**Pole-carried drum sanding head for rotor blades and floors**

**Who needs it and why**
- A blade-service company sands old coating off wind-turbine blades and floors. Its own workshop will build and maintain the heads: 30 a year.
- Operators now kneel or work from ladders. They need to sand from the end of a pole.

**Work**
- Sand at least 400 mm wide in one pass, on flats and on convex shells down to 1 m radius.
- Drum torque 11 N m continuous, at up to 600 rpm.
- The drum must bear 200 N when the head is let go.
- From a grip 1.5 m behind the head, 25 N or less must lift the abrasive off the work.
- Worn abrasive is changed on site with hand tools, with the drum in place and no loose parts.

**Size and handling**
- At most 800 mm long over everything.
- At most 320 mm high over the work, ahead of the pole joint, to pass under stored blades.
- At most 25 kg. Two people lift it, one at each end; each lifting point takes 200 N.

**Pole**
- Pole angle adjustable from level to 45° above the work, holding against 25 N m.
- The head also swivels about the pole's axis, at least 40° each way.

**The rig it joins**
- Pole tube 45 x 2.5 mm, with an 8 mm cross pin 23 mm from its end.
- Suction hose with a 45 mm cuff, led outside the pole.
- Servo amplifier for 230 V, 750 W; M17 connectors, power 3 + PE and encoder 8-pin. Emergency stop and hold-to-run lever are on the pole.

**Environment and safety**
- Fine abrasive dust, outdoors and in halls.
- Dust is drawn off at the tool.
- Metal parts that carry the motor's cables are bonded to protective earth, across every joint.

## Design

### What the pole and the drum ask for

Torque of 11 N m at 600 rpm is 11 × 62.8 = 691 W, so nearly all of the 750 W is used. With about 21.5 kg estimated, the head weighs 211 N. Let go, it may rest wholly on the drum, a little over the brief's 200 N. In use the operator must take most of that off again from 1.5 m away. Those two cases shape the running gear and the pole joint.

### Two wheels behind the drum, and a hinge that holds

Wheels in front and behind would fix the depth on flats. But to clear a 108 mm wide drive at the drum's end, 75 mm wheels need a wheelbase of about 185 mm. On a 1 m radius the work then rises 92² / 2000 = 4 mm between them, straight into the drum. I use one pair of 75 mm wheels behind the drum. Flaps and wheels then both reach the surface when the curve runs fore and aft.

The wheels touch 132 mm behind the drum's axis. If the pole joint holds its angle, pole and head are one lever: 211 × 0.132 / 1.5 = 19 N at the grip lifts the drum, and less than that sets the pressure. A free hinge would leave the whole 211 N on the flaps.

The wheel arms slide up 20 mm to keep the head's 16° lean as flaps wear.

### Where 750 W fits

The amplifier suits an 80 mm servo with 2.39 N m at 3,000 rpm. A 5:1 reduction gives 2.39 × 5 × 0.93 = 11.1 N m at 600 rpm, gearbox and belt losses included.

- Motor in line with the drum: even with a 400 mm drum, hood 467, coupling 66, gearbox, collar and motor 229 and one handle 73 make 835 mm. Too long.
- Motor upright on the hood: the roof is about 200 mm over the work, and 229 mm more is too high.
- A 5:1 belt without a gearbox: an 18-tooth pulley needs a 90-tooth one on the drum, 143 mm across. With the axis 82 mm up, 10 mm is left for belt, guard and clearance.

So motor and planetary gearbox lie along the roof, a jaw coupling drives a countershaft, and a 1:1 belt comes down at the far end. The hood is 524 mm long; the handles bring it to 706 mm.

### A belt that goes on by hand

Both pulleys have 38 teeth of 5 mm, a pitch radius of 30.2 mm. The belt pulls 11 / 0.0302 = 364 N. At 155 mm centres a 500 mm belt would fit exactly, with no slack to pass the drum pulley's flanges. I take 525 mm and fold the 25 mm of slack in with an eccentric idler, set to 250 N a span.

The countershaft is C45, 15 mm at the bearings. The spans together pull up to 500 N, 28.5 mm outside the bearing: 14.3 N m over 331 mm³ is 43 MPa, or 58 with the 15 N m of peak torque. Doubled for notches, that is still under half of the 250 MPa or so that C45 bears in rotating bending. The belt-side block stands directly over the end plate, so of the belt's pull the roof itself carries only the 58 N that lifts the far block.

### Drum and abrasive

A rigid sleeve would touch a curved shell in a narrow band, so brushes back limp abrasive flaps. The core is a bought hub profile, 90 mm across and sawn to 458 mm, with twelve keyhole slots. Each holds a 457 mm brush and an abrasive strip sewn to a beaded plastic foot. The slot narrows from 10 to 6 mm; about 0.1 kg at 55 mm radius pulls outward with only 22 N.

Bolted strips would mean many small screws on a blade. Instead a stainless ring on each cap closes all the slots, locked by one captive screw. At the idle end its notch lines up with a 36 mm gate in the end plate. The gate's cover swings down on eased screws, and the strips slide out one by one.

The 20 mm shaft runs in sealed 6004 bearings behind felt rings. The drive side is fixed; the idle side floats 1.5 mm each way, since steel shaft and aluminium hood grow differently: 0.3 mm over 50 K.

### Hood and end plates

The hood is 2 mm 5052, folded four times. It weighs about 1.2 kg; steel would weigh 3.6 kg. Its stiffness comes from two 12 mm 6061 end plates, thick enough to take sixteen M4 screws in their edges. They carry drum, wheels and handles, so the main loads reach the sheet only at the fork and the drive.

At 30 a year, casting patterns and press tools have no place. Sheet is laser-cut and folded, round parts turned, blocks milled, and joints TIG welded. Gearbox bracket and bearing blocks each sit on two dowels in a common base, one in a round hole and one in a slot, so hole spacing may scatter. Rubber skirts close front and rear.

Each handle hangs on two M8 screws through spacers. At the longer end 200 N acts 97.5 mm out, 9.75 N m a spacer and 44 MPa. Over 90 mm² of spacer, 3.9 kN of clamp force keeps the joint closed, which an M8 gives easily.

### The pole hinge

A pin in a row of holes gives steps; friction gives any angle. On each side, disc springs squeeze two flanged bronze bushes with 7,500 N against stainless washers. These straddle the hood's fold and can't turn. Four faces hold 4 × 7,500 × 0.2 × 7.7 mm = 46 N m. The head asks 28 and drum torque 11. With a foot on the hood, 46 / 1.5 = 31 N at the grip sets a new angle.

The fork's legs are 45 x 10 mm 5052. Half of 46 N m over 683 mm³, beside an earth screw's hole, is 34 MPa, about half of annealed 5052's 65 MPa yield. Fatigue at the welds isn't shown and has to be worked out. Shims beside the outer lugs take up what welding moves. Half collars on the fork stop the swing at 45° down and 30° up, which puts the stem from 23° below level to 52° above. The stem turns in an acetal liner in the pole socket; a dog-point screw in a slot stops it at 45° each way.

### Cables and hose

The hose goes on a stub in the rear slope and runs over the stem. Power and encoder cables hang across the hinge to connectors clipped on the right leg, then loop to bulkhead plugs on the pole socket. Dusty hinge faces, acetal and paint can't be trusted to conduct, so 1.5 mm² leads bond motor to hood, hood to leg, and leg to plug plate.

### Building and servicing it

Fill the drum with strips, add the end plates, then press in the bearings from outside. Lower the hood on and fit the skirts. Build the drive on its base, screw it to the roof, then add pulleys, belt, idler and cover. Fork, wheels, socket and cables come last. The belt is changed by removing the five-screw cover and the idler.

### Check against the brief

The model below carries 21.5 kg and a 211 N drum load, since the brief's 200 N would leave out 11 N of the resting head. Before release the buyer must have answered on shells that curve along the drum.

- **Width:** met, 457 mm against 400.
- **Length and height:** met, 706 and 284 mm; 800 and 320 are allowed.
- **Mass:** 21.5 kg estimated, to be weighed: bought units 8.0, aluminium 9.0, turned and cut steel 3.2, the rest 1.3. That passes the 25 kg limit, but can put 211 N on the drum, so the flaps must be tested under 211 N.
- **Torque and speed:** to be tested. The sum gives 11.1 N m at 600 rpm, and the drag of felt rings and bearing seals may use up the 0.1 N m in reserve. If so, contactless seals must replace them.
- **200 N on drum and handles:** met by calculation for the handles, 44 MPa where S355 yields at 355. At the drum the weight adds only 106 N to each bearing, but the flaps sink under the resting head; whether they recover is to be tested, and it shouldn't be parked on them. If they stay bent, stiffer brushes are needed.
- **Lifting force:** met, 19 N of the 25 allowed.
- **Pole angle and swivel:** met, 23° below level to 52° above, and 45° each way.
- **Holding 25 N m:** met while friction stays above 0.11; the head's own 28 N m needs 0.12, and 0.17 with drum torque. Dusty or greasy faces are to be tested. Grease can bring bronze on steel down to 0.1, a miss, so larger friction faces or a seal round them must be worked out.
- **Convex shells:** to be tested with the curve running fore and aft; the end plates' lowest edge is 28 mm over flat work, but only 9 mm with the wheels fully raised. Missed where a 1 m curve runs along the drum: the work falls away 200² / 2000 = 20 mm at the edges of a 400 mm pass, and the wheels hang clear. A straight drum can't follow that, so the buyer is asked: may every pass on such shells run round the curve, with the drum laid along the straight? If not, a drum in short sections and wheels that still reach the work have to be worked out; the model has neither.
- **Abrasive change:** met in layout; the time is to be tested.
- **Pole, hose and connectors:** met: 39.8 mm spigot for the tube's 40 mm bore, pin 23 mm from its end, hose stub with a 45 mm bead for the cuff, M17 plugs with 3 + PE and 8 pins.
- **Dust capture, sealing against dust and rain, and earth continuity:** to be tested. The model has no lead from plug plate to pole tube; if the tube is metal, one must be added.

Two limits remain. The servo can peak at three times its rating, but above 500 N of belt pull, about 15 N m, the return span goes slack. So the amplifier's torque limit is set to 15 N m at the drum, 3.2 N m at the motor, and stays there until tooth jump is tested. And at the swing stops friction no longer limits the load, so leaning on the pole there needs a test too. With the head held, about 60 N at the grip already takes the legs to 65 MPa, so stronger ones have to be worked out first.

design.py (build123d, millimetres) builds the pieces and their assembly, and ends with product, the parts list, where each made piece names the folder of its shop programs. Its other words: bodies: what moves as one, the first standing still; joins: how the copies of a body hold; joints: a tree, each at 0 in the pose drawn; holds_by: the pair that keeps a setting, or hand, or load; stops: copies that meet at the end of a range; couples: gears, screws, belts and cables; rolls: how it runs on the floor; cables: drawn only; order: each copy with the way it comes from, and how far; show: about six seconds of the product at work; along: threaded on before the wire is fixed; part_of: the larger machine; in_place: wound, tied or threaded where it sits; yearly: how many are made in a year; spec: the ratings, loads, sizes and flows of such a product; drives: what moves each axis; tools: tool points with their payload; unit: two parts of one bought reducer or screw. Part 1 of 3:

FILE: design.py
"""Pole-carried flap sanding head for rotor blades and floors: a servo turns a brush-backed flap drum under a folded hood."""

import math

from build123d import *


# Head coordinates: origin in the middle of the drum's axis, x toward the motor, y toward the fork, z toward the drive cover.
PITCH = 16  # the head leans forward on its wheels and flaps

# Hood and end plates
HOOD_T, HOOD_R, HOOD_HALF = 2, 2, 262
HOOD_TOP, HOOD_FLAT, HOOD_SIDE, FRONT_EDGE, REAR_EDGE = 109, 57, 124, 5, -58
RIDGE = HOOD_TOP - (HOOD_SIDE - HOOD_FLAT)
HOOD_LINE = [(-HOOD_SIDE, FRONT_EDGE), (-HOOD_SIDE, RIDGE), (-HOOD_FLAT, HOOD_TOP), (HOOD_FLAT, HOOD_TOP), (HOOD_SIDE, RIDGE), (HOOD_SIDE, REAR_EDGE)]
SLOPE = math.dist(*HOOD_LINE[1:3])
PLATE_T, PLATE_R = 12, 4
PLATE_IN, PLATE_MID = HOOD_HALF - PLATE_T, HOOD_HALF - PLATE_T / 2
BELLY = -47
PLATE_BELLY = [(100, REAR_EDGE), (55, BELLY), (-30, BELLY), (-76, -25)]
PLATE_HEEL = (38, -60)  # on the drive plate; it shuts the belt guard's lowest corner off from the dust
SLOPE_SCREW, TOP_SCREW = 17, 21  # from the folds
FRONT_SEAT, REAR_SEAT = (0, 12), (4, 92)  # a seat is a facet of the hood and the distance along it
SIDE_SEATS = [FRONT_SEAT, (1, SLOPE_SCREW), (1, SLOPE - SLOPE_SCREW), (3, SLOPE_SCREW), (3, SLOPE - SLOPE_SCREW), (4, 58), (4, 84)]
TOP_SEATS = [(2, TOP_SCREW), (2, 2 * HOOD_FLAT - TOP_SCREW)]
END_SCREWS = [(*seat, -PLATE_MID) for seat in SIDE_SEATS] + [(*seat, PLATE_MID) for seat in SIDE_SEATS + TOP_SEATS]
EDGE_THREAD = 10
WINDOW_D, WINDOW_AT = 20, (-101, 35)
GATE_W, GATE_TOP = 36, -30  # the strips slide out through this notch in the idle plate
GATE_T, GATE_LAP, GATE_MARGIN, GATE_SCREWS = 2, 2, 13, [(-25, -38), (25, -38)]  # its cover
GATE_SWING = 15  # the cover's slot has left the front screw after this swing
DOUBLER_T, DOUBLER_LEG, DOUBLER_L = 4, 30, 126  # inside the hood, behind each hinge
EARTH_X, EARTH_Y, EARTH_BOSS, EARTH_UP, EYE_T, EYE_L = 238, 48, 26, -33, 0.8, 15  # under the motor
BOND_SEAT, LEG_BONDS, BOND_ASIDE, TOOTHED_T = (4, 42, 200), (90, 108), 12, 0.8  # earth points under the hinge and under the right leg
P_CLIP_T, P_CLIP_W, P_CLIP_OFF, P_CLIP_X, P_CLIP_AT = 1, 9, 9, 176, 63  # clamps that keep bending off the earth terminals
P_CLIP_SEAT = (4, BOND_SEAT[1] + P_CLIP_OFF, P_CLIP_X)
PORT_SEAT, PORT_BORE, PORT_SPIGOT, PORT_D, PORT_BEAD, PORT_L, BEAD_L = (3, 42, 0), 38, 41, 43, 45, 40, 8  # takes a 45 mm suction hose cuff

# Skirts
SKIRT_L, SKIRT_T, SLIT = 470, 1.5, 0.6
RAIL_T, RAIL_R, RAIL_H, RAIL_HOLE, RAIL_LIP, RAIL_X = 2, 2, 26, 16, 24, 72
FRONT_FLARE, REAR_FLARE = 67, 23
STRIP_W, STRIP_T, STRIP_FROM, STRIP_PITCH = 20, 3, 3, 89
STRIP_XS = [(k - 2.5) * STRIP_PITCH for k in range(6)]
FRONT_SKIRT_W, FRONT_FINGERS, FRONT_SLIT = 74.9, 22, 30
REAR_DROP, REAR_CURL, REAR_TAIL, REAR_FINGERS = 44.7, 40, 9, 47
REAR_TURN = 90 - PITCH - REAR_FLARE  # its tail lies along the work

# Drum
CORE_D, CORE_L, CORE_WALL = 90, 458, 1.6
STRIPS, SLOT_R, SLOT_D, SLOT_NECK, SLOT_PLAY = 12, 37.5, 10, 6, 0.2
PORT_R, PORT_BOSS, PORT_WEB, PORT_SLIT, CORE_THREAD = 23, 8.2, 4, 2, 12
KEDER_D, KEDER_T, KEDER_R = 4, 1, 38.2  # the bead lies 1.8 under the slot's lip, and the brush's foot keeps it there
CLOTH_T, CLOTH_ROOT, CLOTH_KNEE, CLOTH_R, CLOTH_TURN, CLOTH_FINGERS = 1, 40, 49, 40, 52, 46  # trailing; flung out, the flaps reach 170 across
BRUSH_TURN, BRUSH_LEAD, BRUSH_KNEE, BRUSH_R, BRUSH_TRAIL = 48, 38, 46, 33, 58
KEEPER_D, KEEPER_SEAT, KEEPER_T, KEEPER_PLAY, KEEPER_NOTCH, LOCK_R = 89, 56, 3, 0.3, 10.4, 38.5
CAP_D, CAP_LIP, CAP_L, CAP_BORE = 62, 3, 23, 20.03  # F7, to pass over the bearing seats
CAP_OUT, CAP_SPIGOT, SLOT_STEP = CAP_LIP + KEEPER_T + KEEPER_PLAY, 2 * PORT_R - PORT_BOSS, 360 / STRIPS
CLOTH_FACE, STRIP_L = SLOT_NECK / 2 - SLOT_PLAY - KEDER_T, CORE_L - 1
BRUSH_FACE = CLOTH_FACE - CLOTH_T
DRUM_SHAFT_D, DRUM_BAR, SLIP, TIGHT = 20, 22, 0.03, 0.01  # bearing seats are k5
DRUM_BEARING, COUNTER_BEARING = (20, 27, 42, 12), (15, 21.4, 35, 11)  # 6004 and 6202: bore, inner ring, outside, width
HOUSING_D, HOUSING_FLANGE, HOUSING_NOSE, HOUSING_L, HOUSING_PCD, HOUSING_SHOULDER = 88, 8, 50, 28, 74, 9
HOUSING_BORE, HOUSING_RELIEF, FELT_D, FELT_T, FELT_AT, FELT_SQUEEZE = 28, 36, 37, 4, 2, 0.8
CLIP_GROOVE, CLIP_GROOVE_W, CLIP_T, FLOAT = 44.5, 1.85, 1.75, 3  # DIN 472 for a 42 bore; two shim rings take up the float on the drive side
WASHER_D, WASHER_T, END_GAP, END_THREAD = 27, 5, 0.5, 18
HOUSING_X = PLATE_IN - HOUSING_FLANGE
FIXED_BEARING_X = -HOUSING_X - HOUSING_SHOULDER  # inner face of the drive-side bearing
FREE_BEARING_X = FLOAT / 2 - FIXED_BEARING_X  # floats 1.5 each way; all that turns stays 3 off the housings
SLEEVE_L = (FREE_BEARING_X - FIXED_BEARING_X - CORE_L) / 2 - CAP_OUT
CORE_X = FIXED_BEARING_X + SLEEVE_L + CAP_OUT

# Belt drive: 38 : 38 teeth of 5 mm pitch. The belt pulls 365 N, 500 at the amplifier's torque limit, and goes on with 25 mm of slack, which the idler takes up
TOOTH_PITCH, TEETH, BELT_TEETH, BELT_W, BELT_BACK, BELT_CORD, CENTRES = 5, 38, 105, 25, 1.7, 0.57, 155
PITCH_R = TEETH * TOOTH_PITCH / (2 * math.pi)
PULLEY_R = PITCH_R - BELT_CORD
PULLEY_X, PULLEY_W, PULLEY_RIM, PULLEY_CHEEK, GROOVE_R, GROOVE_IN, TOOTH_R = -271, 28, 66, 1, 1.6, 0.55, 1.45
PULLEY_HUB = PULLEY_W - WASHER_T  # the end washer lies in a recess
SHAFT_END = PULLEY_X - PULLEY_HUB + END_GAP
IDLER_D, IDLER_W, IDLER_JOURNAL, IDLER_HEX, IDLER_THROW, IDLER_SEAT = 40, 26, 22, 27, 3, 29  # its throw gives or takes 3.4 of belt; set to 250 N a span
IDLER_FOOT = -PULLEY_X - HOOD_HALF + (PULLEY_W - IDLER_W) / 2
BELT_BEND, BEND_R = math.radians(35), IDLER_D / 2 + BELT_BACK - BELT_CORD  # the slack span's slant, and its pitch radius on the idler
BELT_SPAN = (CENTRES / 2 - (PITCH_R + BEND_R) * math.sin(BELT_BEND)) / math.cos(BELT_BEND)
IDLER_Y = BELT_SPAN * math.sin(BELT_BEND) - (PITCH_R + BEND_R) * math.cos(BELT_BEND)
KEY_L, GEAR_KEY_L = 18, 28
KEYS = {20: (6, 3.5, 2.8), 15: (5, 3, 2.3)}  # DIN 6885 by shaft: width, depth in the shaft, depth in the hub

# Motor, collar and gearbox
MOTOR_X, MOTOR_W, MOTOR_FLANGE, MOTOR_BODY, MOTOR_L, MOTOR_NOTCH = 190, 80, 8, 98, 129, 24
MOTOR_SPIGOT, MOTOR_PCD, MOTOR_SHAFT, MOTOR_SHAFT_L, SPIGOT_H = 70, 90, 19, 35, 3  # 80 mm servo flange
MOTOR_CAP_PCD, MOTOR_RIB, MOTOR_POCKET, POWER_OUTLET, ENCODER_OUTLET, OUTLET_H = 69, 9, 8, 75, 107, 12
MOTOR_SEAMS, SEAM_W, RECESS, END_PANEL, SIDE_PANEL, SIDE_PANEL_AT = (26, 92), 0.8, 0.4, 18, (30, 38), 46
COLLAR_L, COLLAR_WEB, COLLAR_EDGE, COLLAR_THREAD = 40, 12, 1, 14
COLLAR_X = MOTOR_X - COLLAR_L
GEAR_D, GEAR_L, GEAR_SPIGOT, GEAR_PCD, GEAR_PILOT, GEAR_REAR_PCD, GEAR_SHAFT, GEAR_SHAFT_L, RATIO = 80, 60, 60, 70, 50, 60, 20, 40, 5  # size 80 planetary
GEAR_X = COLLAR_X - GEAR_L
CLAMP_X, CLAMP_UP, CLAMP_SEAT = 173, -14, 6

# Drive cover
COVER_T, COVER_R, COVER_SIDE, COVER_BEVEL, COVER_TOP, COVER_END, COVER_MOUTH, GUARD_FLOOR = 1.5, 1.5, 54, 18, 200, -310, 142, -58
COVER_FOOT, GUARD_X, COVER_SCREW_Z, COVER_HOLE = HOOD_TOP + 0.5, -HOOD_HALF, 123, 6  # the guard is pushed home against the drive plate, which closes it
GUARD_TOE = GUARD_FLOOR + 2 * (COVER_SIDE - COVER_BEVEL) * math.tan(math.radians(PITCH))  # its floor lies level, 36 over the work and above the plates
COVER_LINE = [(-COVER_SIDE, COVER_FOOT), (-COVER_SIDE, COVER_TOP - COVER_BEVEL), (COVER_BEVEL - COVER_SIDE, COVER_TOP),
              (COVER_SIDE - COVER_BEVEL, COVER_TOP), (COVER_SIDE, COVER_TOP - COVER_BEVEL), (COVER_SIDE, COVER_FOOT)]
GUARD_LINE = [(COVER_SIDE, COVER_FOOT), (COVER_SIDE, GUARD_FLOOR + COVER_BEVEL), (COVER_SIDE - COVER_BEVEL, GUARD_FLOOR),
              (COVER_BEVEL - COVER_SIDE, GUARD_TOE), (-COVER_SIDE, GUARD_TOE + COVER_BEVEL), (-COVER_SIDE, COVER_FOOT)]

# Drive base, blocks, countershaft and coupling
BASE_T, BASE_HALF, BASE_STEP = 6, 52, 138
BASE_TOP = HOOD_TOP + BASE_T
FOOT, FOOT_HALF = BASE_TOP - CENTRES, COVER_SIDE - COVER_T  # a block's sole, from the countershaft
BLOCK_T, BLOCK_SEAT, BLOCK_BORE, BLOCK_SHOULDER, BLOCK_CROWN, BLOCK_TOP, BLOCK_R = 20, 16, 29, -22, 16, 27, 4
BRACKET_T, BRACKET_CROWN, BRACKET_TOP, BRACKET_SHOULDER = 12, 32, 41, 20
STANDS = [-PLATE_MID, -10, GEAR_X - BRACKET_T / 2]  # belt-side block, coupling-side block, gearbox bracket
FOOT_SCREW_Y, FOOT_THREAD, SIDE_THREAD, DOWEL_Y, DOWEL_D, DOWEL_L = 35, 13, 10, 18, 4, 14
DOWEL_IN = DOWEL_L - BASE_T  # pressed in until flush with the base
DOWEL_HOLE, DOWEL_SLOT = DOWEL_D + 0.02, 5  # in the base, a round hole places each stand and a slot clocks it
BASE_SCREWS = [(x, y) for x in (-225, 55) for y in (-40, 40)]
FOOT_SCREWS = [(x, y) for x in STANDS for y in (-FOOT_SCREW_Y, FOOT_SCREW_Y)]
DOWELS = [(x, y) for x in STANDS for y in (-DOWEL_Y, DOWEL_Y)]
DOWEL_ROUNDS, DOWEL_SLOTS = DOWELS[::2], DOWELS[1::2]
COVER_SEATS = (0, COVER_SCREW_Z - COVER_FOOT), (4, COVER_TOP - COVER_BEVEL - COVER_SCREW_Z)
COVER_SCREWS = [(*COVER_SEATS[0], x) for x in STANDS[::2]] + [(*COVER_SEATS[1], x) for x in STANDS]
COUNTER_D, COUNTER_BAR, END_FLOAT = 15, 20, 0.5
BELT_BEARING_X = STANDS[0] + BLOCK_T / 2 - BLOCK_SEAT  # outer faces of the two bearings
JAW_BEARING_X = STANDS[1] - BLOCK_T / 2 + BLOCK_SEAT - END_FLOAT
JAW_D, JAW_HUB, JAW_GAP, JAW_L, JAW_ROOT = 40, 25, 16, 14, 18  # jaw coupling size 19
JAW_X = GEAR_X - GEAR_SHAFT_L - JAW_GAP / 2

# Handles and wheels
HANDLE_W, HANDLE_WALL, HANDLE_R, HANDLE_L, HANDLE_Y, HANDLE_Z = 22, 2, 5, 144, 62, 46
SPACER_D, SPACER_BORE, SHORT_SPACER, LONG_SPACER, RIVNUT_D, RIVNUT_LIP = 14, 9, 50, 85, 11, 1.5
WHEEL_D, WHEEL_W, RIM_D, WHEEL_BORE, WHEEL_Y, WHEEL_Z = 75, 22, 54, 12, 115, -79
ARM_W, ARM_T, ARM_TOP, ARM_BOLTS, ARM_SLOT, ARM_UP, AXLE_HEAD = 28, 6, 50, (31, 8), 50, 20, 13
ARM_STOP = WHEEL_Z + ARM_UP + AXLE_HEAD / 2  # the axle screw's head meets the end plate here, with the rear rail 4 inside the tyre's circle
AXLE_BORE, AXLE_COLLAR, AXLE_STAND, WHEEL_PLAY = 8.1, 18, 12, 0.4
AXLE_NUT = ARM_T + AXLE_STAND + WHEEL_W + WHEEL_PLAY

# Fork: x along its hinge, y along its legs
LUG_D, HINGE_Z, FORK_RISE, SWING_DOWN, SWING_UP = 22, 40, 24, 45, 30
HINGE_Y = HOOD_SIDE + LUG_D / 2
KNUCKLE_X, KNUCKLE_L, KNUCKLE_D, KNUCKLE_BORE = 181, 72, 20, 13
BUSH_FLANGE, BUSH_L, BUSH_TIGHT, PIN_D, PIN_L, PIN_THREAD, PIN_OUT = 2, 15, 0.04, 10, 155, 25, 14
INNER_LUG, OUTER_LUG, THRUST_D, THRUST_GAP, PIN_HOLE, LUG_PLAY = 19, 20, 14, 1, 10.2, 0.5  # the lugs' play takes up what welding moves
SHIM_T = 1  # inside each outer lug; picked from 0 to 2 in steps of 0.1, so that the welded fork fits between the lugs unsprung
FRICTION_T, FRICTION_TAIL, FRICTION_NOSE, FRICTION_TIP, FRICTION_PLAY = 2, 20, 14, 4, 0.2
HINGE_IN, HINGE_OUT = KNUCKLE_X - KNUCKLE_L / 2 - BUSH_FLANGE, KNUCKLE_X + KNUCKLE_L / 2 + BUSH_FLANGE
THRUST_L = INNER_LUG + 2 * THRUST_GAP
THRUST_X, DISC_X = HINGE_IN - FRICTION_T - THRUST_L, HINGE_OUT + FRICTION_T + SHIM_T + OUTER_LUG
STOP_T, STOP_R, STOP_UPPER, STOP_LOWER, STOP_TIP = 5, 14, 18, 24, 5
DISC_D, DISC_T, DISC_FITTED = 20, 4.5, 4.575
LEG_W, LEG_T, LEG_SPREAD, LEG_KNEE, LEG_BEND, LEG_R = 45, 10, 42, 164, 12, 20
STEM_D, STEM_BORE, STEM_L, STEM_MOUTH, STEM_DIP = 45, 39, 243, (102, 12.5), 18
JOURNAL_D, JOURNAL_L, SWIVEL, GUIDE_AT, GUIDE_SLOT, GUIDE_END = 44.4, 58, 45, 213, 5.9, 6
DOG_D, DOG_L, DOG_TIP, GUIDE_L = 5.5, 4.3, 18.5, 20  # ISO 4028 M8
SOCKET_AT, SOCKET_D, SOCKET_BORE, LINER_BORE, LINER_L = 188, 52, 48, 44.7, 56
BAND_D, BAND_FROM, BAND_TO, BAND_FLAT, SOCKET_L = 66, 16, 34, 32, 64
POLE_D, POLE_BORE, POLE_L, POLE_PIN, POLE_PIN_AT = 39.8, 34, 45, 8, 90  # spigot for a 45 x 2.5 pole tube and its 8 mm lock pin
PANEL_T, PANEL_R, PANEL_PLUGS, PANEL_EAR, PANEL_STUD = 3, 32, [(-22, -47), (22, -47)], 17, (13, 48)  # 20 between the coupling rings, and 17 to the pole
PANEL_CLIP = (-PANEL_STUD[0], PANEL_STUD[1] - P_CLIP_OFF)
PANEL_THREAD, PANEL_PITCH, PANEL_SHANK, PANEL_PLUG_L = 20, 1.5, 14, 30

# Cables, connectors and straps
PLUG_D, PLUG_L, SOCKET_HALF, PLUG_APART, PLUG_ASIDE, POWER_AT, ENCODER_AT, CLIP_AT = 24, 40, 42, 12.5, 5, 69, 55, 48
CLIP_W, CLIP_BAND, STRAP_AT, STRAP_W, STRAP_T, POWER_D, ENCODER_D, EARTH_D = 9, 0.7, 146, 16, 1, 6, 5, 3
POWER_LANE, ENCODER_LANE = 16, 9

# Screws: pitch, tap drill and clearance hole; holes for clinch nuts
THREAD = {3: (0.5, 2.5, 3.4), 4: (0.7, 3.3, 4.5), 5: (0.8, 4.2, 5.5), 6: (1, 5, 6.6), 8: (1.25, 6.8, 9)}
CLEAR = {d: sizes[2] for d, sizes in THREAD.items()}
CLINCH_HOLE, SUNK_HEAD, EDGE = {4: 5.4, 6: 8.7}, 2.24, 0.5
UP, DOWN = (Align.CENTER, Align.CENTER, Align.MIN), (Align.CENTER, Align.CENTER, Align.MAX)


def polar(radius, degrees, centre=(0, 0)):
    return centre[0] + radius * math.cos(math.radians(degrees)), centre[1] + radius * math.sin(math.radians(degrees))


def circle_of(pcd, count=4, start=45):
    return [polar(pcd / 2, start + 360 * k / count) for k in range(count)]


def on_x(x, y=0, z=0, way=1):
    """A place whose z runs along +x or -x, with its y upward."""
    return Plane((x, y, z), x_dir=(0, way, 0), z_dir=(way, 0, 0)).location


def facet(line, index, along, x):
    """A place on the outside of a folded sheet, z outward."""
    start, end = Vector(x, *line[index]), Vector(x, *line[index + 1])
    way = (end - start).normalized()
    return Plane(start + way * along, x_dir=(1, 0, 0), z_dir=(0, -way.Z, way.Y)).location


def inset(line, depth):
    """The line that runs at that depth on the right hand of a line."""
    normals = [Vector(b[1] - a[1], a[0] - b[0]).normalized() for a, b in zip(line, line[1:])]
    shifts = [(a + b) * (depth / (1 + a.dot(b))) for a, b in zip(normals[:1] + normals, normals + normals[-1:])]
    return [(p[0] + s.X, p[1] + s.Y) for p, s in zip(line, shifts)]


def corners(sketch, points):
    return [v for v in sketch.vertices() if any(math.dist((v.X, v.Y), p) < 0.01 for p in points)]


def folded(line, thickness, radius, x):
    """The section at x of a sheet whose outside follows the line, bending to the right."""
    inner = inset(line, thickness)
    with BuildSketch(Plane.YZ.offset(x)) as section:
        Polygon(*inner, *line[::-1], align=None)
        fillet(corners(section, line[1:-1]), radius + thickness)
        fillet(corners(section, inner[1:-1]), radius)
    return section.sketch


def curled(straight, radius, turn, tail, thickness, x):
    """The section at x of a flap on z = 0 that runs along y, curls upward and runs on."""
    centre = (straight, radius)
    with BuildSketch(Plane.YZ.offset(x)) as section:
        with BuildLine():
            ends = []
            for r in (radius, radius - thickness):
                Line((0, radius - r), (straight, radius - r))
                CenterArc(centre, r, -90, turn)
                ends.append(polar(tail, turn, polar(r, turn - 90, centre)))
                if tail:
                    Line(polar(r, turn - 90, centre), ends[-1])
            Line(*ends)
            Line((0, 0), (0, thickness))
        make_face()
    return section.sketch


def slit_places(length, fingers):
    return [length * (k / fingers - 0.5) for k in range(1, fingers)]


def stepped(outside, inside=(), start=0, edge=EDGE):
    """The half section of a turned piece from (diameter, up to z) steps; corners that stand out are chamfered."""
    def side(steps):
        return [(d / 2, z) for (d, to), since in zip(steps, [start] + [to for _, to in steps]) for z in (since, to)]

    points = side(outside) + side(inside or [(0, outside[-1][1])])[::-1]
    outline = []
    for before, here, after in zip(points[-1:] + points, points, points[1:] + points[:1]):
        come, go = Vector(here) - Vector(before), Vector(after) - Vector(here)
        if edge and here[0] and come.cross(go).Z > 0 and min(come.length, go.length) >= 2 * edge + 0.2:
            outline += [Vector(here) - come.normalized() * edge, Vector(here) + go.normalized() * edge]
        else:
            outline.append(Vector(here))
    with BuildSketch(Plane.XZ) as section:
        Polygon(*[(p.X, p.Y) for p in outline], align=None)
    return section.sketch


def drilled_depth(d, thread):
    return thread + 3 * THREAD[d][0]


def blind_hole(d, depth):
    """A drilled hole with the drill's point."""
    Cylinder(d / 2, depth, align=DOWN, mode=Mode.SUBTRACT)
    with Locations((0, 0, -depth)):
        Cone(0, d / 2, 0.3 * d, align=DOWN, mode=Mode.SUBTRACT)


def tapped_hole(d, thread):
    blind_hole(THREAD[d][1], drilled_depth(d, thread))
    Cylinder(d / 2, thread, align=DOWN, mode=Mode.SUBTRACT)


def keyseat(shaft, z, length=KEY_L):
    """The outline of a parallel key on the floor of its seat, on the +y side of a shaft."""
    width, depth, _ = KEYS[shaft]
    with BuildSketch(Plane((0, shaft / 2 - depth, z), x_dir=(0, 0, 1), z_dir=(0, 1, 0))) as seat:
        SlotOverall(length, width)
    return seat.sketch


def keyway(shaft, length):
    width, _, depth = KEYS[shaft]
    Box(width, shaft / 2 + depth, length, align=(Align.CENTER, Align.MIN, Align.MIN), mode=Mode.SUBTRACT)


def rim(part, d, *heights):
    return part.edges().filter_by(GeomType.CIRCLE).filter_by(lambda e: abs(e.radius - d / 2) < 0.01 and any(abs(e.arc_center.Z - z) < 0.01 for z in heights))


def ring(outside, bore, length, edge=0.3):
    with BuildPart() as part:
        revolve(stepped([(outside, length)], [(bore, length)], edge=edge), Axis.Z)
    return part.part


# ---- Hood

def make_hood():
    with BuildPart() as hood:
        extrude(folded(HOOD_LINE, HOOD_T, HOOD_R, -HOOD_HALF), 2 * HOOD_HALF, dir=(1, 0, 0))
        for d, seats in hood_holes():
            with Locations(*[facet(HOOD_LINE, *seat) for seat in seats]):
                Hole(d / 2, HOOD_T)
    return hood.part


def hood_holes():
    return [(CLEAR[4], END_SCREWS + rail_screws()),
            (CLINCH_HOLE[6], [(2, HOOD_FLAT + y, x) for x, y in BASE_SCREWS]),
            (4, [(2, HOOD_FLAT + EARTH_Y, EARTH_X), BOND_SEAT, P_CLIP_SEAT]),
            (PORT_SPIGOT + 0.2, [PORT_SEAT])]


def rail_screws():
    return [(*seat, x) for seat in (FRONT_SEAT, REAR_SEAT) for x in (-RAIL_X, RAIL_X)]


def doubler_line():
    corner = inset(HOOD_LINE, HOOD_T)[4]
    return [polar(DOUBLER_LEG, 135, corner), corner, polar(DOUBLER_LEG, -90, corner)]


def make_hinge_doubler():
    """Backs the sheet where the lugs pull and the swing stop bears."""
    with BuildPart() as doubler:
        extrude(folded(doubler_line(), DOUBLER_T, DOUBLER_T, -DOUBLER_L / 2), DOUBLER_L, dir=(1, 0, 0))
    return doubler.part


def make_dust_stub():
    """The rig's suction hose goes on here, and runs over the stem and along the outside of the pole."""
    with BuildPart() as stub:
        revolve(stepped([(PORT_SPIGOT, 0), (PORT_D, PORT_L - BEAD_L), (PORT_BEAD, PORT_L)], [(PORT_BORE, PORT_L)], start=-HOOD_T), Axis.Z)
    return stub.part


def housing_screws():
    return circle_of(HOUSING_PCD, 2, 30) + circle_of(HOUSING_PCD, 2, 150)


def edge_holes(seats):
    """Where the hood's screws enter an end plate."""
    return [on_x(0).inverse() * facet(HOOD_LINE, *seat, PLATE_T / 2) * Pos(0, 0, -HOOD_T) for seat in seats]


def plate_threads(drive_end):
    """The holes that are tapped through an end plate: (thread, place)."""
    return [(6, (WHEEL_Y, z)) for z in ARM_BOLTS] + ([(6, (IDLER_Y, CENTRES / 2 + IDLER_THROW))] if drive_end else [(4, at) for at in GATE_SCREWS])


def end_plate(seats, inner_face, drive_end):
    roof = inset(HOOD_LINE, HOOD_T)
    step = [(roof[-1][0], ARM_STOP), (WHEEL_Y - AXLE_HEAD / 2 - 2, ARM_STOP)]
    with BuildPart() as plate:
        with BuildSketch() as outline:
            Polygon(*(roof[:-1] + step + PLATE_BELLY[:2] + [PLATE_HEEL] * drive_end + PLATE_BELLY[2:])[::-1], align=None)
            if not drive_end:
                with Locations((0, BELLY)):
                    Rectangle(GATE_W, 2 * (GATE_TOP - BELLY), mode=Mode.SUBTRACT)
            fillet(outline.vertices(), PLATE_R)
            Circle(HOUSING_NOSE / 2, mode=Mode.SUBTRACT)
        extrude(amount=PLATE_T)
        chamfer(rim(plate, HOUSING_NOSE, inner_face), EDGE)
        with Locations(*housing_screws()):
            Hole(CLEAR[5] / 2)
        with Locations((-HANDLE_Y, HANDLE_Z), (HANDLE_Y, HANDLE_Z)):
            Hole(CLEAR[8] / 2)
        for d, at in plate_threads(drive_end):
            with Locations(at):
                Hole(d / 2)
        if drive_end:
            with Locations(WINDOW_AT):
                Hole(WINDOW_D / 2)
        with Locations(*edge_holes(seats)):
            tapped_hole(4, EDGE_THREAD)
    return plate.part


def make_drive_plate():
    return end_plate(SIDE_SEATS, PLATE_T, drive_end=True)


def make_idle_plate():
    return end_plate(SIDE_SEATS + TOP_SEATS, 0, drive_end=False)


def make_gate_cover():
    """Keeps fingers out of the gate; with both screws eased it swings down about the rear one, on which the front one's slot is centred."""
    with BuildPart() as cover:
        with BuildSketch():
            with Locations((0, BELLY)):
                RectangleRounded(GATE_W + 2 * GATE_MARGIN, GATE_TOP + GATE_LAP - BELLY, 3, align=(Align.CENTER, Align.MIN))
            with BuildLine(mode=Mode.PRIVATE):
                swing = CenterArc(GATE_SCREWS[1], math.dist(*GATE_SCREWS), 180, -GATE_SWING)
            SlotArc(swing, CLEAR[4], mode=Mode.SUBTRACT)
            with Locations(GATE_SCREWS[1]):
                Circle(CLEAR[4] / 2, mode=Mode.SUBTRACT)
        extrude(amount=GATE_T)
    return cover.part


# ---- Skirts

def lip(flare):
    """The face of a rail's lip, y along it."""
    return Rot(flare - 90, 0, 0)


def rail_line(flare):
    """The outside of a rail's bend, from the lip's edge up to the top of its leg."""
    return inset([(0, RAIL_H), (0, 0), polar(RAIL_LIP, flare - 90)], RAIL_T)[::-1]


def rail_nuts(flare):
    on_leg = [Plane((x, -RAIL_T, RAIL_HOLE), z_dir=(0, -1, 0)).location for x in (-RAIL_X, RAIL_X)]
    return on_leg + [lip(flare) * Pos(x, STRIP_FROM + STRIP_W / 2, -RAIL_T) * Rot(180, 0, 0) for x in STRIP_XS]


def rail(flare):
    with BuildPart() as part:
        extrude(folded(rail_line(flare), RAIL_T, RAIL_R, -SKIRT_L / 2), SKIRT_L, dir=(1, 0, 0))
        with Locations(*rail_nuts(flare)):
            Hole(CLINCH_HOLE[4] / 2, RAIL_T)
    return part.part


def make_front_rail():
    return rail(FRONT_FLARE)


def make_rear_rail():
    return rail(REAR_FLARE)


def make_clamp_strip():
    with BuildPart() as strip:
        with BuildSketch():
            RectangleRounded(SKIRT_L, STRIP_W, 1)
            with Locations(*[(x, 0) for x in STRIP_XS]):
                Circle(CLEAR[4] / 2, mode=Mode.SUBTRACT)
        extrude(amount=STRIP_T)
    return strip.part


def make_front_skirt():
    with BuildPart() as skirt:
        with BuildSketch():
            Rectangle(SKIRT_L, FRONT_SKIRT_W, align=(Align.CENTER, Align.MIN))
            with Locations(*[(x, FRONT_SKIRT_W) for x in slit_places(SKIRT_L, FRONT_FINGERS)]):
                Rectangle(SLIT, 2 * FRONT_SLIT, mode=Mode.SUBTRACT)
            with Locations(*[(x, STRIP_W / 2) for x in STRIP_XS]):
                Circle(CLEAR[4] / 2, mode=Mode.SUBTRACT)
        extrude(amount=SKIRT_T)
    return skirt.part


def cut_slits(length, fingers, straight, radius):
    """Slits a flap's curl into fingers."""
    with Locations(*[(x, straight, 0) for x in slit_places(length, fingers)]):
        Box(SLIT, 2 * radius, 4 * radius, align=(Align.CENTER, Align.MIN, Align.CENTER), mode=Mode.SUBTRACT)


def make_rear_skirt():
    with BuildPart() as skirt:
        extrude(curled(REAR_DROP, REAR_CURL, REAR_TURN, REAR_TAIL, SKIRT_T, -SKIRT_L / 2), SKIRT_L, dir=(1, 0, 0))
        cut_slits(SKIRT_L, REAR_FINGERS, REAR_DROP, REAR_CURL)
        with Locations(*[(x, STRIP_W / 2) for x in STRIP_XS]):
            Hole(CLEAR[4] / 2, SKIRT_T)
    return skirt.part


# ---- Drum

def core_ports():
    return circle_of(2 * PORT_R, start=0)


def core_section():
    channel = SLOT_D + 2 * CORE_WALL
    outward = (Align.MIN, Align.CENTER)
    with BuildSketch() as section:
        Circle(CORE_D / 2)
        Circle(CORE_D / 2 - CORE_WALL, mode=Mode.SUBTRACT)
        with PolarLocations(SLOT_R, STRIPS):
            Circle(channel / 2)
            Rectangle(CORE_D / 2 - CORE_WALL - SLOT_R, SLOT_NECK + 2 * CORE_WALL, align=outward)
        with PolarLocations(PORT_R, 4):
            Circle(PORT_BOSS / 2)
            Rectangle(SLOT_R - PORT_R, PORT_WEB, align=outward)
        with PolarLocations(SLOT_R, STRIPS):
            Circle(SLOT_D / 2, mode=Mode.SUBTRACT)
            Rectangle(channel, SLOT_NECK, align=outward, mode=Mode.SUBTRACT)
        with PolarLocations(PORT_R, 4):
            Circle(THREAD[5][1] / 2, mode=Mode.SUBTRACT)
            Rectangle(PORT_BOSS, PORT_SLIT, align=(Align.MAX, Align.CENTER), mode=Mode.SUBTRACT)
    return section.sketch


def make_drum_core():
    with BuildPart() as core:
        extrude(core_section(), CORE_L)
        with Locations(Rot(180, 0, 0), Pos(0, 0, CORE_L)):
            with Locations(*core_ports()):
                Hole(5 / 2, CORE_THREAD)
    return core.part


def make_drum_cap():
    """Centres the core by its four ports; the keeper turns on its step, captive behind its lip."""
    with BuildPart() as cap:
        revolve(stepped([(CAP_D, CAP_LIP), (KEEPER_SEAT, CAP_OUT), (CAP_SPIGOT, CAP_L)], [(CAP_BORE, CAP_L)], edge=0.3), Axis.Z)
        keyway(DRUM_SHAFT_D, CAP_L)
        with Locations(*core_ports()):
            Hole(CLEAR[5] / 2)
    return cap.part


LOCK_AT = polar(LOCK_R, 1.5 * SLOT_STEP)


def make_strip_keeper():
    """Closes the slots while its screw's tip stands between any two of the core's channels. Backed out 7.5, the screw stays in the keeper,
    and its head meets the housing's flat: the notch then waits at the gate while the drum is turned from strip to strip."""
    with BuildPart() as keeper:
        with BuildSketch():
            Circle(KEEPER_D / 2)
            Circle((KEEPER_SEAT + KEEPER_PLAY) / 2, mode=Mode.SUBTRACT)
            with PolarLocations(SLOT_R, 1, SLOT_STEP / 2):
                SlotCenterPoint((SLOT_D, 0), (0, 0), KEEPER_NOTCH, mode=Mode.SUBTRACT)
        extrude(amount=KEEPER_T)
        with Locations(LOCK_AT):
            Hole(5 / 2)
    return keeper.part


CAP_XS = (CORE_X - CAP_OUT, CORE_X + CORE_L + CAP_OUT)
DRUM_KEYS = [PULLEY_X - PULLEY_HUB / 2, CAP_XS[0] + CAP_L / 2, CAP_XS[1] - CAP_L / 2]
DRUM_SHAFT_END = FREE_BEARING_X + DRUM_BEARING[3] - END_GAP


def make_drum_shaft():
    with BuildPart() as shaft:
        revolve(stepped([(DRUM_SHAFT_D - SLIP, FIXED_BEARING_X - DRUM_BEARING[3]), (DRUM_SHAFT_D + TIGHT, FIXED_BEARING_X), (DRUM_SHAFT_D - SLIP, CAP_XS[0] + CAP_L),
                         (DRUM_BAR, CAP_XS[1] - CAP_L - END_GAP), (DRUM_SHAFT_D - SLIP, FREE_BEARING_X), (DRUM_SHAFT_D + TIGHT, DRUM_SHAFT_END)], start=SHAFT_END), Axis.Z)
        for x in DRUM_KEYS:
            extrude(keyseat(DRUM_SHAFT_D, x), DRUM_SHAFT_D, mode=Mode.SUBTRACT)
        with Locations(Pos(0, 0, SHAFT_END) * Rot(180, 0, 0), Pos(0, 0, DRUM_SHAFT_END)):
            tapped_hole(6, END_THREAD)
    return shaft.part


def make_abrasive_strip():
    straight = CLOTH_KNEE - CLOTH_ROOT
    with BuildPart() as strip:
        extrude(curled(straight, CLOTH_R, CLOTH_TURN, 0, CLOTH_T, -STRIP_L / 2), STRIP_L, dir=(1, 0, 0))
        cut_slits(STRIP_L, CLOTH_FINGERS, straight, CLOTH_R)
    return strip.part


KEDER_AT = (KEDER_R, BRUSH_FACE + KEDER_D / 2)


def make_strip_foot():
    """A keder: two rows of stitches hold the cloth to its solid flag, and its bead slides in under the slot's lip."""
    with BuildPart() as foot:
        with BuildSketch(Plane.YZ):
            with Locations(KEDER_AT):
                Circle(KEDER_D / 2)
            with Locations((KEDER_R, CLOTH_FACE)):
                Rectangle(CLOTH_KNEE - KEDER_R, KEDER_T, align=Align.MIN)
        extrude(amount=STRIP_L / 2, both=True)
    return foot.part


def make_brush_strip():
    face, back, groove = BRUSH_FACE, SLOT_PLAY - SLOT_NECK / 2, KEDER_D / 2 + SLOT_PLAY
    with BuildPart() as brush:
        with BuildSketch(Plane.YZ):
            with BuildLine():
                Polyline((CLOTH_KNEE, face), (SLOT_R, face), (SLOT_R, back), (BRUSH_KNEE, back))
                lead = CenterArc((CLOTH_KNEE, face - BRUSH_LEAD), BRUSH_LEAD, 90, -BRUSH_TURN)
                trail = CenterArc((BRUSH_KNEE, back - BRUSH_R), BRUSH_R, 90, -BRUSH_TRAIL)
                Line(lead @ 1, trail @ 1)
            make_face()
            with Locations((SLOT_R, 0)):
                Circle(SLOT_D / 2 - SLOT_PLAY)
            with Locations((SLOT_R, face)):
                Rectangle(SLOT_D / 2, SLOT_D, align=Align.MIN, mode=Mode.SUBTRACT)
            with Locations(KEDER_AT):
                Circle(groove, mode=Mode.SUBTRACT)
                Rectangle(2 * groove, SLOT_D, align=(Align.CENTER, Align.MIN), mode=Mode.SUBTRACT)
        extrude(amount=STRIP_L / 2, both=True)
    return brush.part


CLIP_SEAT = HOUSING_SHOULDER + DRUM_BEARING[3] + FLOAT


def make_bearing_housing():
    with BuildPart() as housing:
        revolve(stepped([(HOUSING_D, HOUSING_FLANGE), (HOUSING_NOSE - SLIP, HOUSING_L)],
                        [(HOUSING_BORE, HOUSING_SHOULDER - 1), (HOUSING_RELIEF, HOUSING_SHOULDER), (DRUM_BEARING[2], HOUSING_L)]), Axis.Z)
        for d, z, width in ((FELT_D, FELT_AT, FELT_T), (CLIP_GROOVE, CLIP_SEAT, CLIP_GROOVE_W)):
            with Locations((0, 0, z)):
                Cylinder(d / 2, width, align=UP, mode=Mode.SUBTRACT)
        with Locations((0, GATE_TOP)):
            Box(HOUSING_D, HOUSING_D, HOUSING_FLANGE, align=(Align.CENTER, Align.MAX, Align.MIN), mode=Mode.SUBTRACT)
        with Locations(*housing_screws()):
            Hole(5 / 2)
    return housing.part


def make_felt_ring():
    """Its free size; groove and sleeve squeeze it by 14 %."""
    return ring(FELT_D + FELT_SQUEEZE, DRUM_BEARING[1] - FELT_SQUEEZE, FELT_T, edge=0)


def make_seal_sleeve():
    return ring(DRUM_BEARING[1], DRUM_SHAFT_D + 0.1, SLEEVE_L)


def make_drum_spacer():
    return ring(DRUM_BEARING[1], DRUM_SHAFT_D + 0.1, FIXED_BEARING_X - DRUM_BEARING[3] - PULLEY_X)


def make_end_washer():
    with BuildPart() as washer:
        revolve(stepped([(WASHER_D, WASHER_T)]), Axis.Z)
        with Locations((0, 0, WASHER_T)):
            CounterSinkHole(CLEAR[6] / 2, 6 * SUNK_HEAD / 2, counter_sink_angle=90)
    return washer.part


# ---- Drive

def base_outline():
    with BuildSketch() as outline:
        half = [(STANDS[0] - BLOCK_T / 2, -BASE_HALF), (BASE_STEP, -BASE_HALF), (BASE_STEP, 1 - MOTOR_W / 2), (MOTOR_X, 1 - MOTOR_W / 2)]
        Polygon(*half, *[(x, -y) for x, y in half[::-1]], align=None)
        fillet(outline.vertices(), 3)
    return outline.sketch


def make_drive_base():
    with BuildPart() as base:
        extrude(base_outline(), BASE_T)
        with Locations(*BASE_SCREWS):
            Hole(CLEAR[6] / 2)
        with BuildSketch():
            with Locations(*DOWEL_SLOTS):
                SlotOverall(DOWEL_SLOT, DOWEL_HOLE, rotation=90)
            with Locations(*DOWEL_ROUNDS):
                Circle(DOWEL_HOLE / 2)
        extrude(amount=BASE_T, mode=Mode.SUBTRACT)
        chamfer(base.edges(Select.LAST).group_by(Axis.Z)[0], EDGE)
        with Locations(*[Pos(x, y) * Rot(180, 0, 0) for x, y in FOOT_SCREWS]):
            CounterSinkHole(CLEAR[5] / 2, 5 * SUNK_HEAD / 2, counter_sink_angle=90)
    return base.part


def stand_outline(shoulder, crown, top):
    with BuildSketch() as outline:
        half = [(FOOT_HALF, FOOT), (FOOT_HALF, shoulder), (crown, top)]
        Polygon(*half, *[(-x, y) for x, y in half[::-1]], align=None)
        fillet(outline.vertices().filter_by(lambda v: v.Y > FOOT + 1), BLOCK_R)
        chamfer(outline.vertices().group_by(Axis.Y)[0], 1)
    return outline.sketch


def stand_holes(thickness):
    """Places of a block's foot screws, dowels and cover screws."""
    def sole(y):
        return [Plane((side * y, FOOT, thickness / 2), z_dir=(0, -1, 0)).location for side in (-1, 1)]

    return sole(FOOT_SCREW_Y), sole(DOWEL_Y), [Plane((side * FOOT_HALF, COVER_SCREW_Z - CENTRES, thickness / 2), z_dir=(side, 0, 0)).location for side in (-1, 1)]


def drill_stand(thickness):
    screws, dowels, sides = stand_holes(thickness)
    with Locations(*screws):
        tapped_hole(5, FOOT_THREAD)
    with Locations(*dowels):
        blind_hole(DOWEL_D, DOWEL_IN + 1)
    with Locations(*sides):
        tapped_hole(5, SIDE_THREAD)


def make_bearing_block():
    with BuildPart() as block:
        extrude(stand_outline(BLOCK_SHOULDER, BLOCK_CROWN, BLOCK_TOP), BLOCK_T)
        with Locations((0, 0, BLOCK_T)):
            CounterBoreHole(BLOCK_BORE / 2, COUNTER_BEARING[2] / 2, BLOCK_SEAT)
        chamfer(rim(block, COUNTER_BEARING[2], BLOCK_T), EDGE)
        drill_stand(BLOCK_T)
    return block.part


def make_gearbox_bracket():
    with BuildPart() as bracket:
        extrude(stand_outline(BRACKET_SHOULDER, BRACKET_CROWN, BRACKET_TOP), BRACKET_T)
        Hole(GEAR_SPIGOT / 2)
        chamfer(rim(bracket, GEAR_SPIGOT, BRACKET_T), EDGE)
        with Locations(*circle_of(GEAR_PCD)):
            Hole(CLEAR[6] / 2)
        drill_stand(BRACKET_T)
    return bracket.part


KEYHOLE = Plane((MOTOR_W / 2, CLAMP_UP, CLAMP_X - COLLAR_X), z_dir=(1, 0, 0)).location  # for the key of the gearbox's clamp screw; plugged


def make_motor_collar():
    with BuildPart() as collar:
        with BuildSketch() as outline:
            Rectangle(MOTOR_W, MOTOR_W)
            chamfer(outline.vertices(), COLLAR_EDGE)
        extrude(amount=COLLAR_L)
        with Locations((0, 0, COLLAR_L)):
            CounterBoreHole(GEAR_PILOT / 2, MOTOR_SPIGOT / 2, COLLAR_L - COLLAR_WEB)
            with Locations(*circle_of(MOTOR_PCD)):
                tapped_hole(6, COLLAR_THREAD)
        chamfer(rim(collar, MOTOR_SPIGOT, COLLAR_L) + rim(collar, GEAR_PILOT, 0), EDGE)
        with Locations(*circle_of(GEAR_REAR_PCD)):
            Hole(CLEAR[5] / 2, COLLAR_WEB)
        with Locations(KEYHOLE):
            Hole(8 / 2, MOTOR_W / 4)
    return collar.part


COUNTER_KEYS = [PULLEY_X - PULLEY_HUB / 2, JAW_X - (JAW_GAP + JAW_HUB) / 2]


def make_countershaft():
    width = COUNTER_BEARING[3]
    with BuildPart() as shaft:
        revolve(stepped([(COUNTER_D - SLIP, BELT_BEARING_X), (COUNTER_D + TIGHT, BELT_BEARING_X + width), (COUNTER_BAR, JAW_BEARING_X - width),
                         (COUNTER_D + TIGHT, JAW_BEARING_X), (COUNTER_D - SLIP, JAW_X - JAW_GAP / 2)], start=SHAFT_END), Axis.Z)
        for x in COUNTER_KEYS:
            extrude(keyseat(COUNTER_D, x), COUNTER_D, mode=Mode.SUBTRACT)
        with Locations(Pos(0, 0, SHAFT_END) * Rot(180, 0, 0)):
            tapped_hole(6, END_THREAD)
    return shaft.part


def make_counter_spacer():
    return ring(COUNTER_BEARING[1] - 0.4, COUNTER_D + 0.1, BELT_BEARING_X - PULLEY_X)


def make_drive_cover():
    with BuildPart() as cover:
        extrude(folded(COVER_LINE, COVER_T, COVER_R, COVER_END + COVER_T), COVER_MOUTH - COVER_END - COVER_T, dir=(1, 0, 0))
        with Locations(*[facet(COVER_LINE, *seat) for seat in COVER_SCREWS]):
            Hole(COVER_HOLE / 2, COVER_T)
    return cover.part


def make_belt_guard():
    with BuildPart() as guard:
        extrude(folded(GUARD_LINE, COVER_T, COVER_R, COVER_END + COVER_T), GUARD_X - COVER_END - COVER_T, dir=(1, 0, 0))
    return guard.part


def make_cover_end():
    with BuildPart() as end:
        with BuildSketch() as outline:
            Polygon(*(COVER_LINE[1:-1] + GUARD_LINE[1:-1])[::-1], align=None)
            fillet(outline.vertices(), COVER_R + COVER_T)
        extrude(amount=COVER_T)
    return end.part


# ---- Handles and wheels

def make_handle():
    with BuildPart() as handle:
        with BuildSketch(Plane.YZ):
            RectangleRounded(HANDLE_W, HANDLE_W, HANDLE_R)
            offset(amount=-HANDLE_WALL, mode=Mode.SUBTRACT)
        extrude(amount=HANDLE_L / 2, both=True)
        with Locations(*[(x, 0, -HANDLE_W / 2) for x in (-HANDLE_Y, HANDLE_Y)]):
            Hole(RIVNUT_D / 2, HANDLE_WALL)
    return handle.part


def make_handle_cap():
    with BuildPart() as cap:
        with BuildSketch():
            RectangleRounded(HANDLE_W, HANDLE_W, HANDLE_R)
            offset(amount=-HANDLE_WALL - 0.05)
        extrude(amount=HANDLE_WALL)
    return cap.part


def make_short_spacer():
    return ring(SPACER_D, SPACER_BORE, SHORT_SPACER, edge=0.2)


def make_long_spacer():
    return ring(SPACER_D, SPACER_BORE, LONG_SPACER, edge=0.2)


def make_wheel_arm():
    """Origin on the wheel's axis, over which the pole levers the drum; raised in its slot, the arm keeps the head's lean for a deeper cut or worn flaps."""
    top, bottom = ARM_BOLTS[0] - WHEEL_Z, ARM_BOLTS[1] - ARM_SLOT - WHEEL_Z
    with BuildPart() as arm:
        with BuildSketch() as outline:
            Rectangle(ARM_W, ARM_TOP - WHEEL_Z, align=(Align.CENTER, Align.MIN))
            fillet(outline.vertices().group_by(Axis.Y)[-1], 4)
            Circle(ARM_W / 2)
            with Locations((0, (top + bottom) / 2)):
                SlotOverall(top - bottom + 6, CLEAR[6], rotation=90, mode=Mode.SUBTRACT)
            Circle(CLEAR[8] / 2, mode=Mode.SUBTRACT)
        extrude(amount=ARM_T)
    return arm.part


def make_wheel_axle():
    """A sleeve that the axle screw clamps to the arm; the wheel turns on it."""
    with BuildPart() as axle:
        revolve(stepped([(AXLE_COLLAR, ARM_T + AXLE_STAND), (WHEEL_BORE - 0.1, AXLE_NUT)], [(AXLE_BORE, AXLE_NUT)], start=ARM_T, edge=0.2), Axis.Z)
    return axle.part


# ---- Fork

def make_inner_lug():
    return ring(LUG_D, THRUST_D + LUG_PLAY, INNER_LUG, EDGE)


def make_outer_lug():
    return ring(LUG_D, PIN_D + LUG_PLAY, OUTER_LUG, 0.3)


def make_thrust_sleeve():
    """Slides in the inner lug, so that the hinge bolt squeezes the bushes' flanges against the outer one."""
    return ring(THRUST_D, PIN_HOLE, THRUST_L)


def make_fork_sleeve():
    return ring(KNUCKLE_D, KNUCKLE_BORE, KNUCKLE_L)


def make_hinge_bush():
    with BuildPart() as bush:
        revolve(stepped([(KNUCKLE_D, BUSH_FLANGE), (KNUCKLE_BORE + BUSH_TIGHT, BUSH_L)], [(PIN_D + 0.1, BUSH_L)], edge=0.3), Axis.Z)
    return bush.part


def make_friction_washer():
    """Straddles the hood's fold, which takes its torque both ways, so that none reaches the bolt and its nuts."""
    wall, radius = FRICTION_PLAY - LUG_D / 2, KNUCKLE_D / 2
    fold = (wall, RIDGE - HINGE_Z + FRICTION_PLAY / 2)
    nose = polar(FRICTION_NOSE, 135, fold)
    with BuildPart() as washer:
        with BuildSketch():
            Polygon(fold, (wall, -FRICTION_TAIL), (wall + FRICTION_TIP, -FRICTION_TAIL), polar(radius - 1, -45), polar(radius - 1, 75), polar(FRICTION_TIP, 45, nose), nose, align=None)
            Circle(radius)
            Circle(PIN_HOLE / 2, mode=Mode.SUBTRACT)
        extrude(amount=FRICTION_T)
    return washer.part


def make_swing_stop():
    """A half collar whose lobes meet the hood's slope and rear wall at the ends of the swing, before the stem would pinch the suction hose."""
    to_slope, to_wall = (HINGE_Y - HOOD_SIDE + HINGE_Z - RIDGE) / math.sqrt(2), LUG_D / 2
    upper, lower = 135 - SWING_UP - FORK_RISE, 270 + SWING_DOWN - FORK_RISE
    with BuildPart() as stop:
        with BuildSketch():
            Circle(STOP_R)
            for turn, flat, reach in ((upper, to_slope, STOP_UPPER), (lower, -to_wall, STOP_LOWER)):
                side = math.copysign(1, flat)
                lobe = [(0, flat), (0, -side * (STOP_R - 1)), (reach, flat - side * STOP_TIP), (reach, flat)]
                with Locations(Rot(0, 0, turn)):
                    Polygon(*lobe[::int(side)], align=None)
                with Locations(Rot(0, 0, turn) * Pos(0, flat)):
                    Rectangle(reach, STOP_R, align=(Align.MIN, Align.MIN if side > 0 else Align.MAX), mode=Mode.SUBTRACT)
            Polygon((0, 0), *[polar(3 * STOP_R, angle) for angle in (upper + 45, 180, lower - 62)], align=None, mode=Mode.SUBTRACT)
            Circle(KNUCKLE_D / 2 + 0.05, mode=Mode.SUBTRACT)
        extrude(amount=STOP_T)
    return stop.part


STEM_IN_FORK = Pos(0, *STEM_MOUTH) * Rot(-90 - STEM_DIP, 0, 0)
PAST_KNEE = Pos(LEG_KNEE, 0, -LEG_R - LEG_T / 2) * Rot(0, LEG_BEND, 0) * Pos(0, 0, LEG_R + LEG_T / 2)


def leg_in_fork(side):
    return Pos(side * KNUCKLE_X, KNUCKLE_D / 2) * Rot(0, 0, 90 + side * LEG_SPREAD)


def leg_tip():
    """The right leg's mitre beyond its knee, tangent to the stem: its distance along the leg at the middle, and its slope."""
    stem = Plane((leg_in_fork(1) * PAST_KNEE).inverse() * STEM_IN_FORK)
    slope = stem.z_dir.X / stem.z_dir.Y
    return stem.origin.X - stem.origin.Y * slope - STEM_D / 2 * math.hypot(1, slope), slope

def plain_leg():
    reach, slope = leg_tip()
    root = math.tan(math.radians(LEG_SPREAD))
    with BuildPart() as leg:
        with BuildSketch():
            Polygon((-root * LEG_W / 2, -LEG_W / 2), (LEG_KNEE, -LEG_W / 2), (LEG_KNEE, LEG_W / 2), (root * LEG_W / 2, LEG_W / 2), align=None)
        extrude(amount=LEG_T / 2, both=True)
        revolve(leg.faces().sort_by(Axis.X)[-1], Axis((LEG_KNEE, 0, -LEG_R - LEG_T / 2), (0, 1, 0)), LEG_BEND)
        with BuildSketch(Plane(PAST_KNEE)):
            Polygon((0, -LEG_W / 2), (reach - slope * LEG_W / 2, -LEG_W / 2), (reach + slope * LEG_W / 2, LEG_W / 2), (0, LEG_W / 2), align=None)
        extrude(amount=LEG_T / 2, both=True)
    return leg.part


BOND_SCREWS = [Pos(*at, -LEG_T / 2) * Rot(180, 0, 0) for at in [(along, BOND_ASIDE) for along in LEG_BONDS] + [(P_CLIP_AT, BOND_ASIDE - P_CLIP_OFF)]]


def make_right_leg():
    with BuildPart() as leg:
        add(plain_leg())
        with Locations(*BOND_SCREWS):
            Hole(4 / 2, LEG_T)
    return leg.part


def make_left_leg():
    with BuildPart() as leg:
        add(mirror(plain_leg(), Plane.XZ, mode=Mode.PRIVATE))
    return leg.part


GUIDE_TURN = SWIVEL - math.degrees((GUIDE_END - DOG_D) / STEM_BORE)
GUIDE_FLOOR = STEM_BORE / 2 * math.cos(math.radians(GUIDE_TURN))
GUIDE_ENDS = [Rot(0, 0, turn) * Plane((0, JOURNAL_D / 2, GUIDE_AT), z_dir=(0, 1, 0)).location for turn in (-GUIDE_TURN, GUIDE_TURN)]


def make_stem():
    """A plain open tube that carries no air. The slot's drilled ends stop the swivel."""
    with BuildPart() as stem:
        revolve(stepped([(STEM_D, STEM_L - JOURNAL_L), (JOURNAL_D, STEM_L)], [(STEM_BORE, STEM_L)]), Axis.Z)
        with Locations(*GUIDE_ENDS):
            Hole(GUIDE_END / 2, JOURNAL_D / 4)
        with Locations((0, GUIDE_FLOOR, GUIDE_AT)):
            Box(STEM_D, STEM_D, GUIDE_SLOT, align=(Align.CENTER, Align.MIN, Align.CENTER), mode=Mode.SUBTRACT)
    return stem.part


GUIDE_SEAT = Plane((0, BAND_FLAT, GUIDE_AT - SOCKET_AT), z_dir=(0, 1, 0)).location
PIN_SEAT = on_x(POLE_D / 2, 0, POLE_PIN_AT)  # the lock pin lies crosswise, clear of the connectors


def make_pole_socket():
    with BuildPart() as socket:
        revolve(stepped([(SOCKET_D, BAND_FROM), (BAND_D, BAND_TO), (SOCKET_D, SOCKET_L), (POLE_D, SOCKET_L + POLE_L)], [(SOCKET_BORE, LINER_L), (POLE_BORE, SOCKET_L + POLE_L)]), Axis.Z)
        with Locations(GUIDE_SEAT):
            Box(BAND_D, BAND_D, BAND_D, align=UP, mode=Mode.SUBTRACT)
            Hole(8 / 2, BAND_FLAT / 2)
        with Locations(PIN_SEAT):
            Hole(POLE_PIN / 2)
    return socket.part


def make_plug_plate():
    """Welded on the socket's shoulder; carries the rig's two plugs and the socket's earth stud."""
    with BuildPart() as plate:
        with BuildSketch():
            add(taut([(0, 0, PANEL_R), *[(*at, PANEL_EAR) for at in PANEL_PLUGS], (0, 0, PANEL_R), *[(s * PANEL_STUD[0], PANEL_STUD[1], PANEL_EAR / 2) for s in (1, -1)]]))
            Circle(POLE_D / 2 + 0.1, mode=Mode.SUBTRACT)
            with Locations(*PANEL_PLUGS):
                Circle(PANEL_THREAD / 2 + 0.15, mode=Mode.SUBTRACT)
            with Locations(PANEL_STUD, PANEL_CLIP):
                Circle(4 / 2, mode=Mode.SUBTRACT)
        extrude(amount=PANEL_T)
    return plate.part


def make_swivel_liner():
    """Pressed in, and pinned by the guide screw."""
    with BuildPart() as liner:
        revolve(stepped([(SOCKET_BORE + 0.08, LINER_L)], [(LINER_BORE, LINER_L)], edge=0.3), Axis.Z)
        with Locations(GUIDE_SEAT):
            Hole(CLEAR[8] / 2, BAND_FLAT / 2)
    return liner.part


# ---- Bought units

def motor_outline():
    with BuildSketch() as outline:
        Rectangle(MOTOR_W, MOTOR_W)
        with GridLocations(MOTOR_W + 2 * MOTOR_NOTCH, MOTOR_W + 2 * MOTOR_NOTCH, 2, 2):
            RectangleRounded(MOTOR_W, MOTOR_W, 8, mode=Mode.SUBTRACT)
        chamfer(outline.vertices().filter_by(lambda v: max(abs(v.X), abs(v.Y)) > MOTOR_W / 2 - 0.1), 1.5)
        with Locations(*circle_of(MOTOR_CAP_PCD)):
            Circle(MOTOR_RIB / 2)
    return outline.sketch


def cable_outlet(z):
    with Locations(Plane((MOTOR_W / 2 - 1, 0, z), z_dir=(1, 0, 0)).location):
        Box(16, 16, 6, align=UP)
        Cone(6, 4.5, OUTLET_H + 1, align=UP)


EARTH_SEAT = Plane((EARTH_BOSS, EARTH_UP, EARTH_X - MOTOR_X), x_dir=(0, 0, 1), z_dir=(1, 0, 0)).location  # the frame's earth screw


def make_servo_stator():
    with BuildPart() as stator:
        with BuildSketch():
            RectangleRounded(MOTOR_W, MOTOR_W, 5)
        extrude(amount=MOTOR_FLANGE)
        extrude(motor_outline(), MOTOR_BODY)
        Cylinder(MOTOR_SPIGOT / 2 - SLIP / 2, SPIGOT_H, align=DOWN)
        with BuildSketch(*[Plane.XY.offset(z) for z in MOTOR_SEAMS]):
            Rectangle(MOTOR_W, MOTOR_W)
            Rectangle(MOTOR_W - 2 * RECESS, MOTOR_W - 2 * RECESS, mode=Mode.SUBTRACT)
        extrude(amount=SEAM_W, mode=Mode.SUBTRACT)
        with Locations((MOTOR_W / 2, 0, SIDE_PANEL_AT)):
            Box(2 * RECESS, *SIDE_PANEL[::-1], mode=Mode.SUBTRACT)
        cable_outlet(POWER_OUTLET)
        with Locations(EARTH_SEAT):
            Cylinder(4.5, 4, align=DOWN)
            Hole(4 / 2, 9)
        revolve(stepped([(20.1, 15), (43, 84), (15.1, MOTOR_BODY)], start=-SPIGOT_H, edge=0), Axis.Z, mode=Mode.SUBTRACT)
        with Locations(*circle_of(MOTOR_PCD)):
            Hole(CLEAR[6] / 2, MOTOR_FLANGE)
        with Locations(*[(x, y, MOTOR_BODY) for x, y in circle_of(MOTOR_CAP_PCD)]):
            Hole(3 / 2, 10)
    return stator.part


def make_servo_encoder():
    with BuildPart() as cap:
        with BuildSketch(Plane.XY.offset(MOTOR_BODY)) as outline:
            Rectangle(MOTOR_W, MOTOR_W)
            chamfer(outline.vertices(), MOTOR_W / 2 - MOTOR_NOTCH + 3)
        extrude(amount=MOTOR_L - MOTOR_BODY)
        chamfer(cap.faces().sort_by(Axis.Z)[-1].edges(), 4)
        extrude(motor_outline(), MOTOR_L, mode=Mode.INTERSECT)
        with Locations((0, 0, MOTOR_BODY)):
            Cylinder(22, 24, align=UP, mode=Mode.SUBTRACT)
        cable_outlet(ENCODER_OUTLET)
        with BuildSketch(Plane.XY.offset(MOTOR_L)):
            with PolarLocations(MOTOR_CAP_PCD / 2, 4, 45):
                SlotCenterPoint((MOTOR_RIB, 0), (0, 0), MOTOR_RIB + 1)
        extrude(amount=-MOTOR_POCKET, mode=Mode.SUBTRACT)
        with Locations((0, 0, MOTOR_L)):
            Box(END_PANEL, END_PANEL, 2 * RECESS, mode=Mode.SUBTRACT)
        with Locations(*circle_of(MOTOR_CAP_PCD)):
            Hole(CLEAR[3] / 2)
    return cap.part
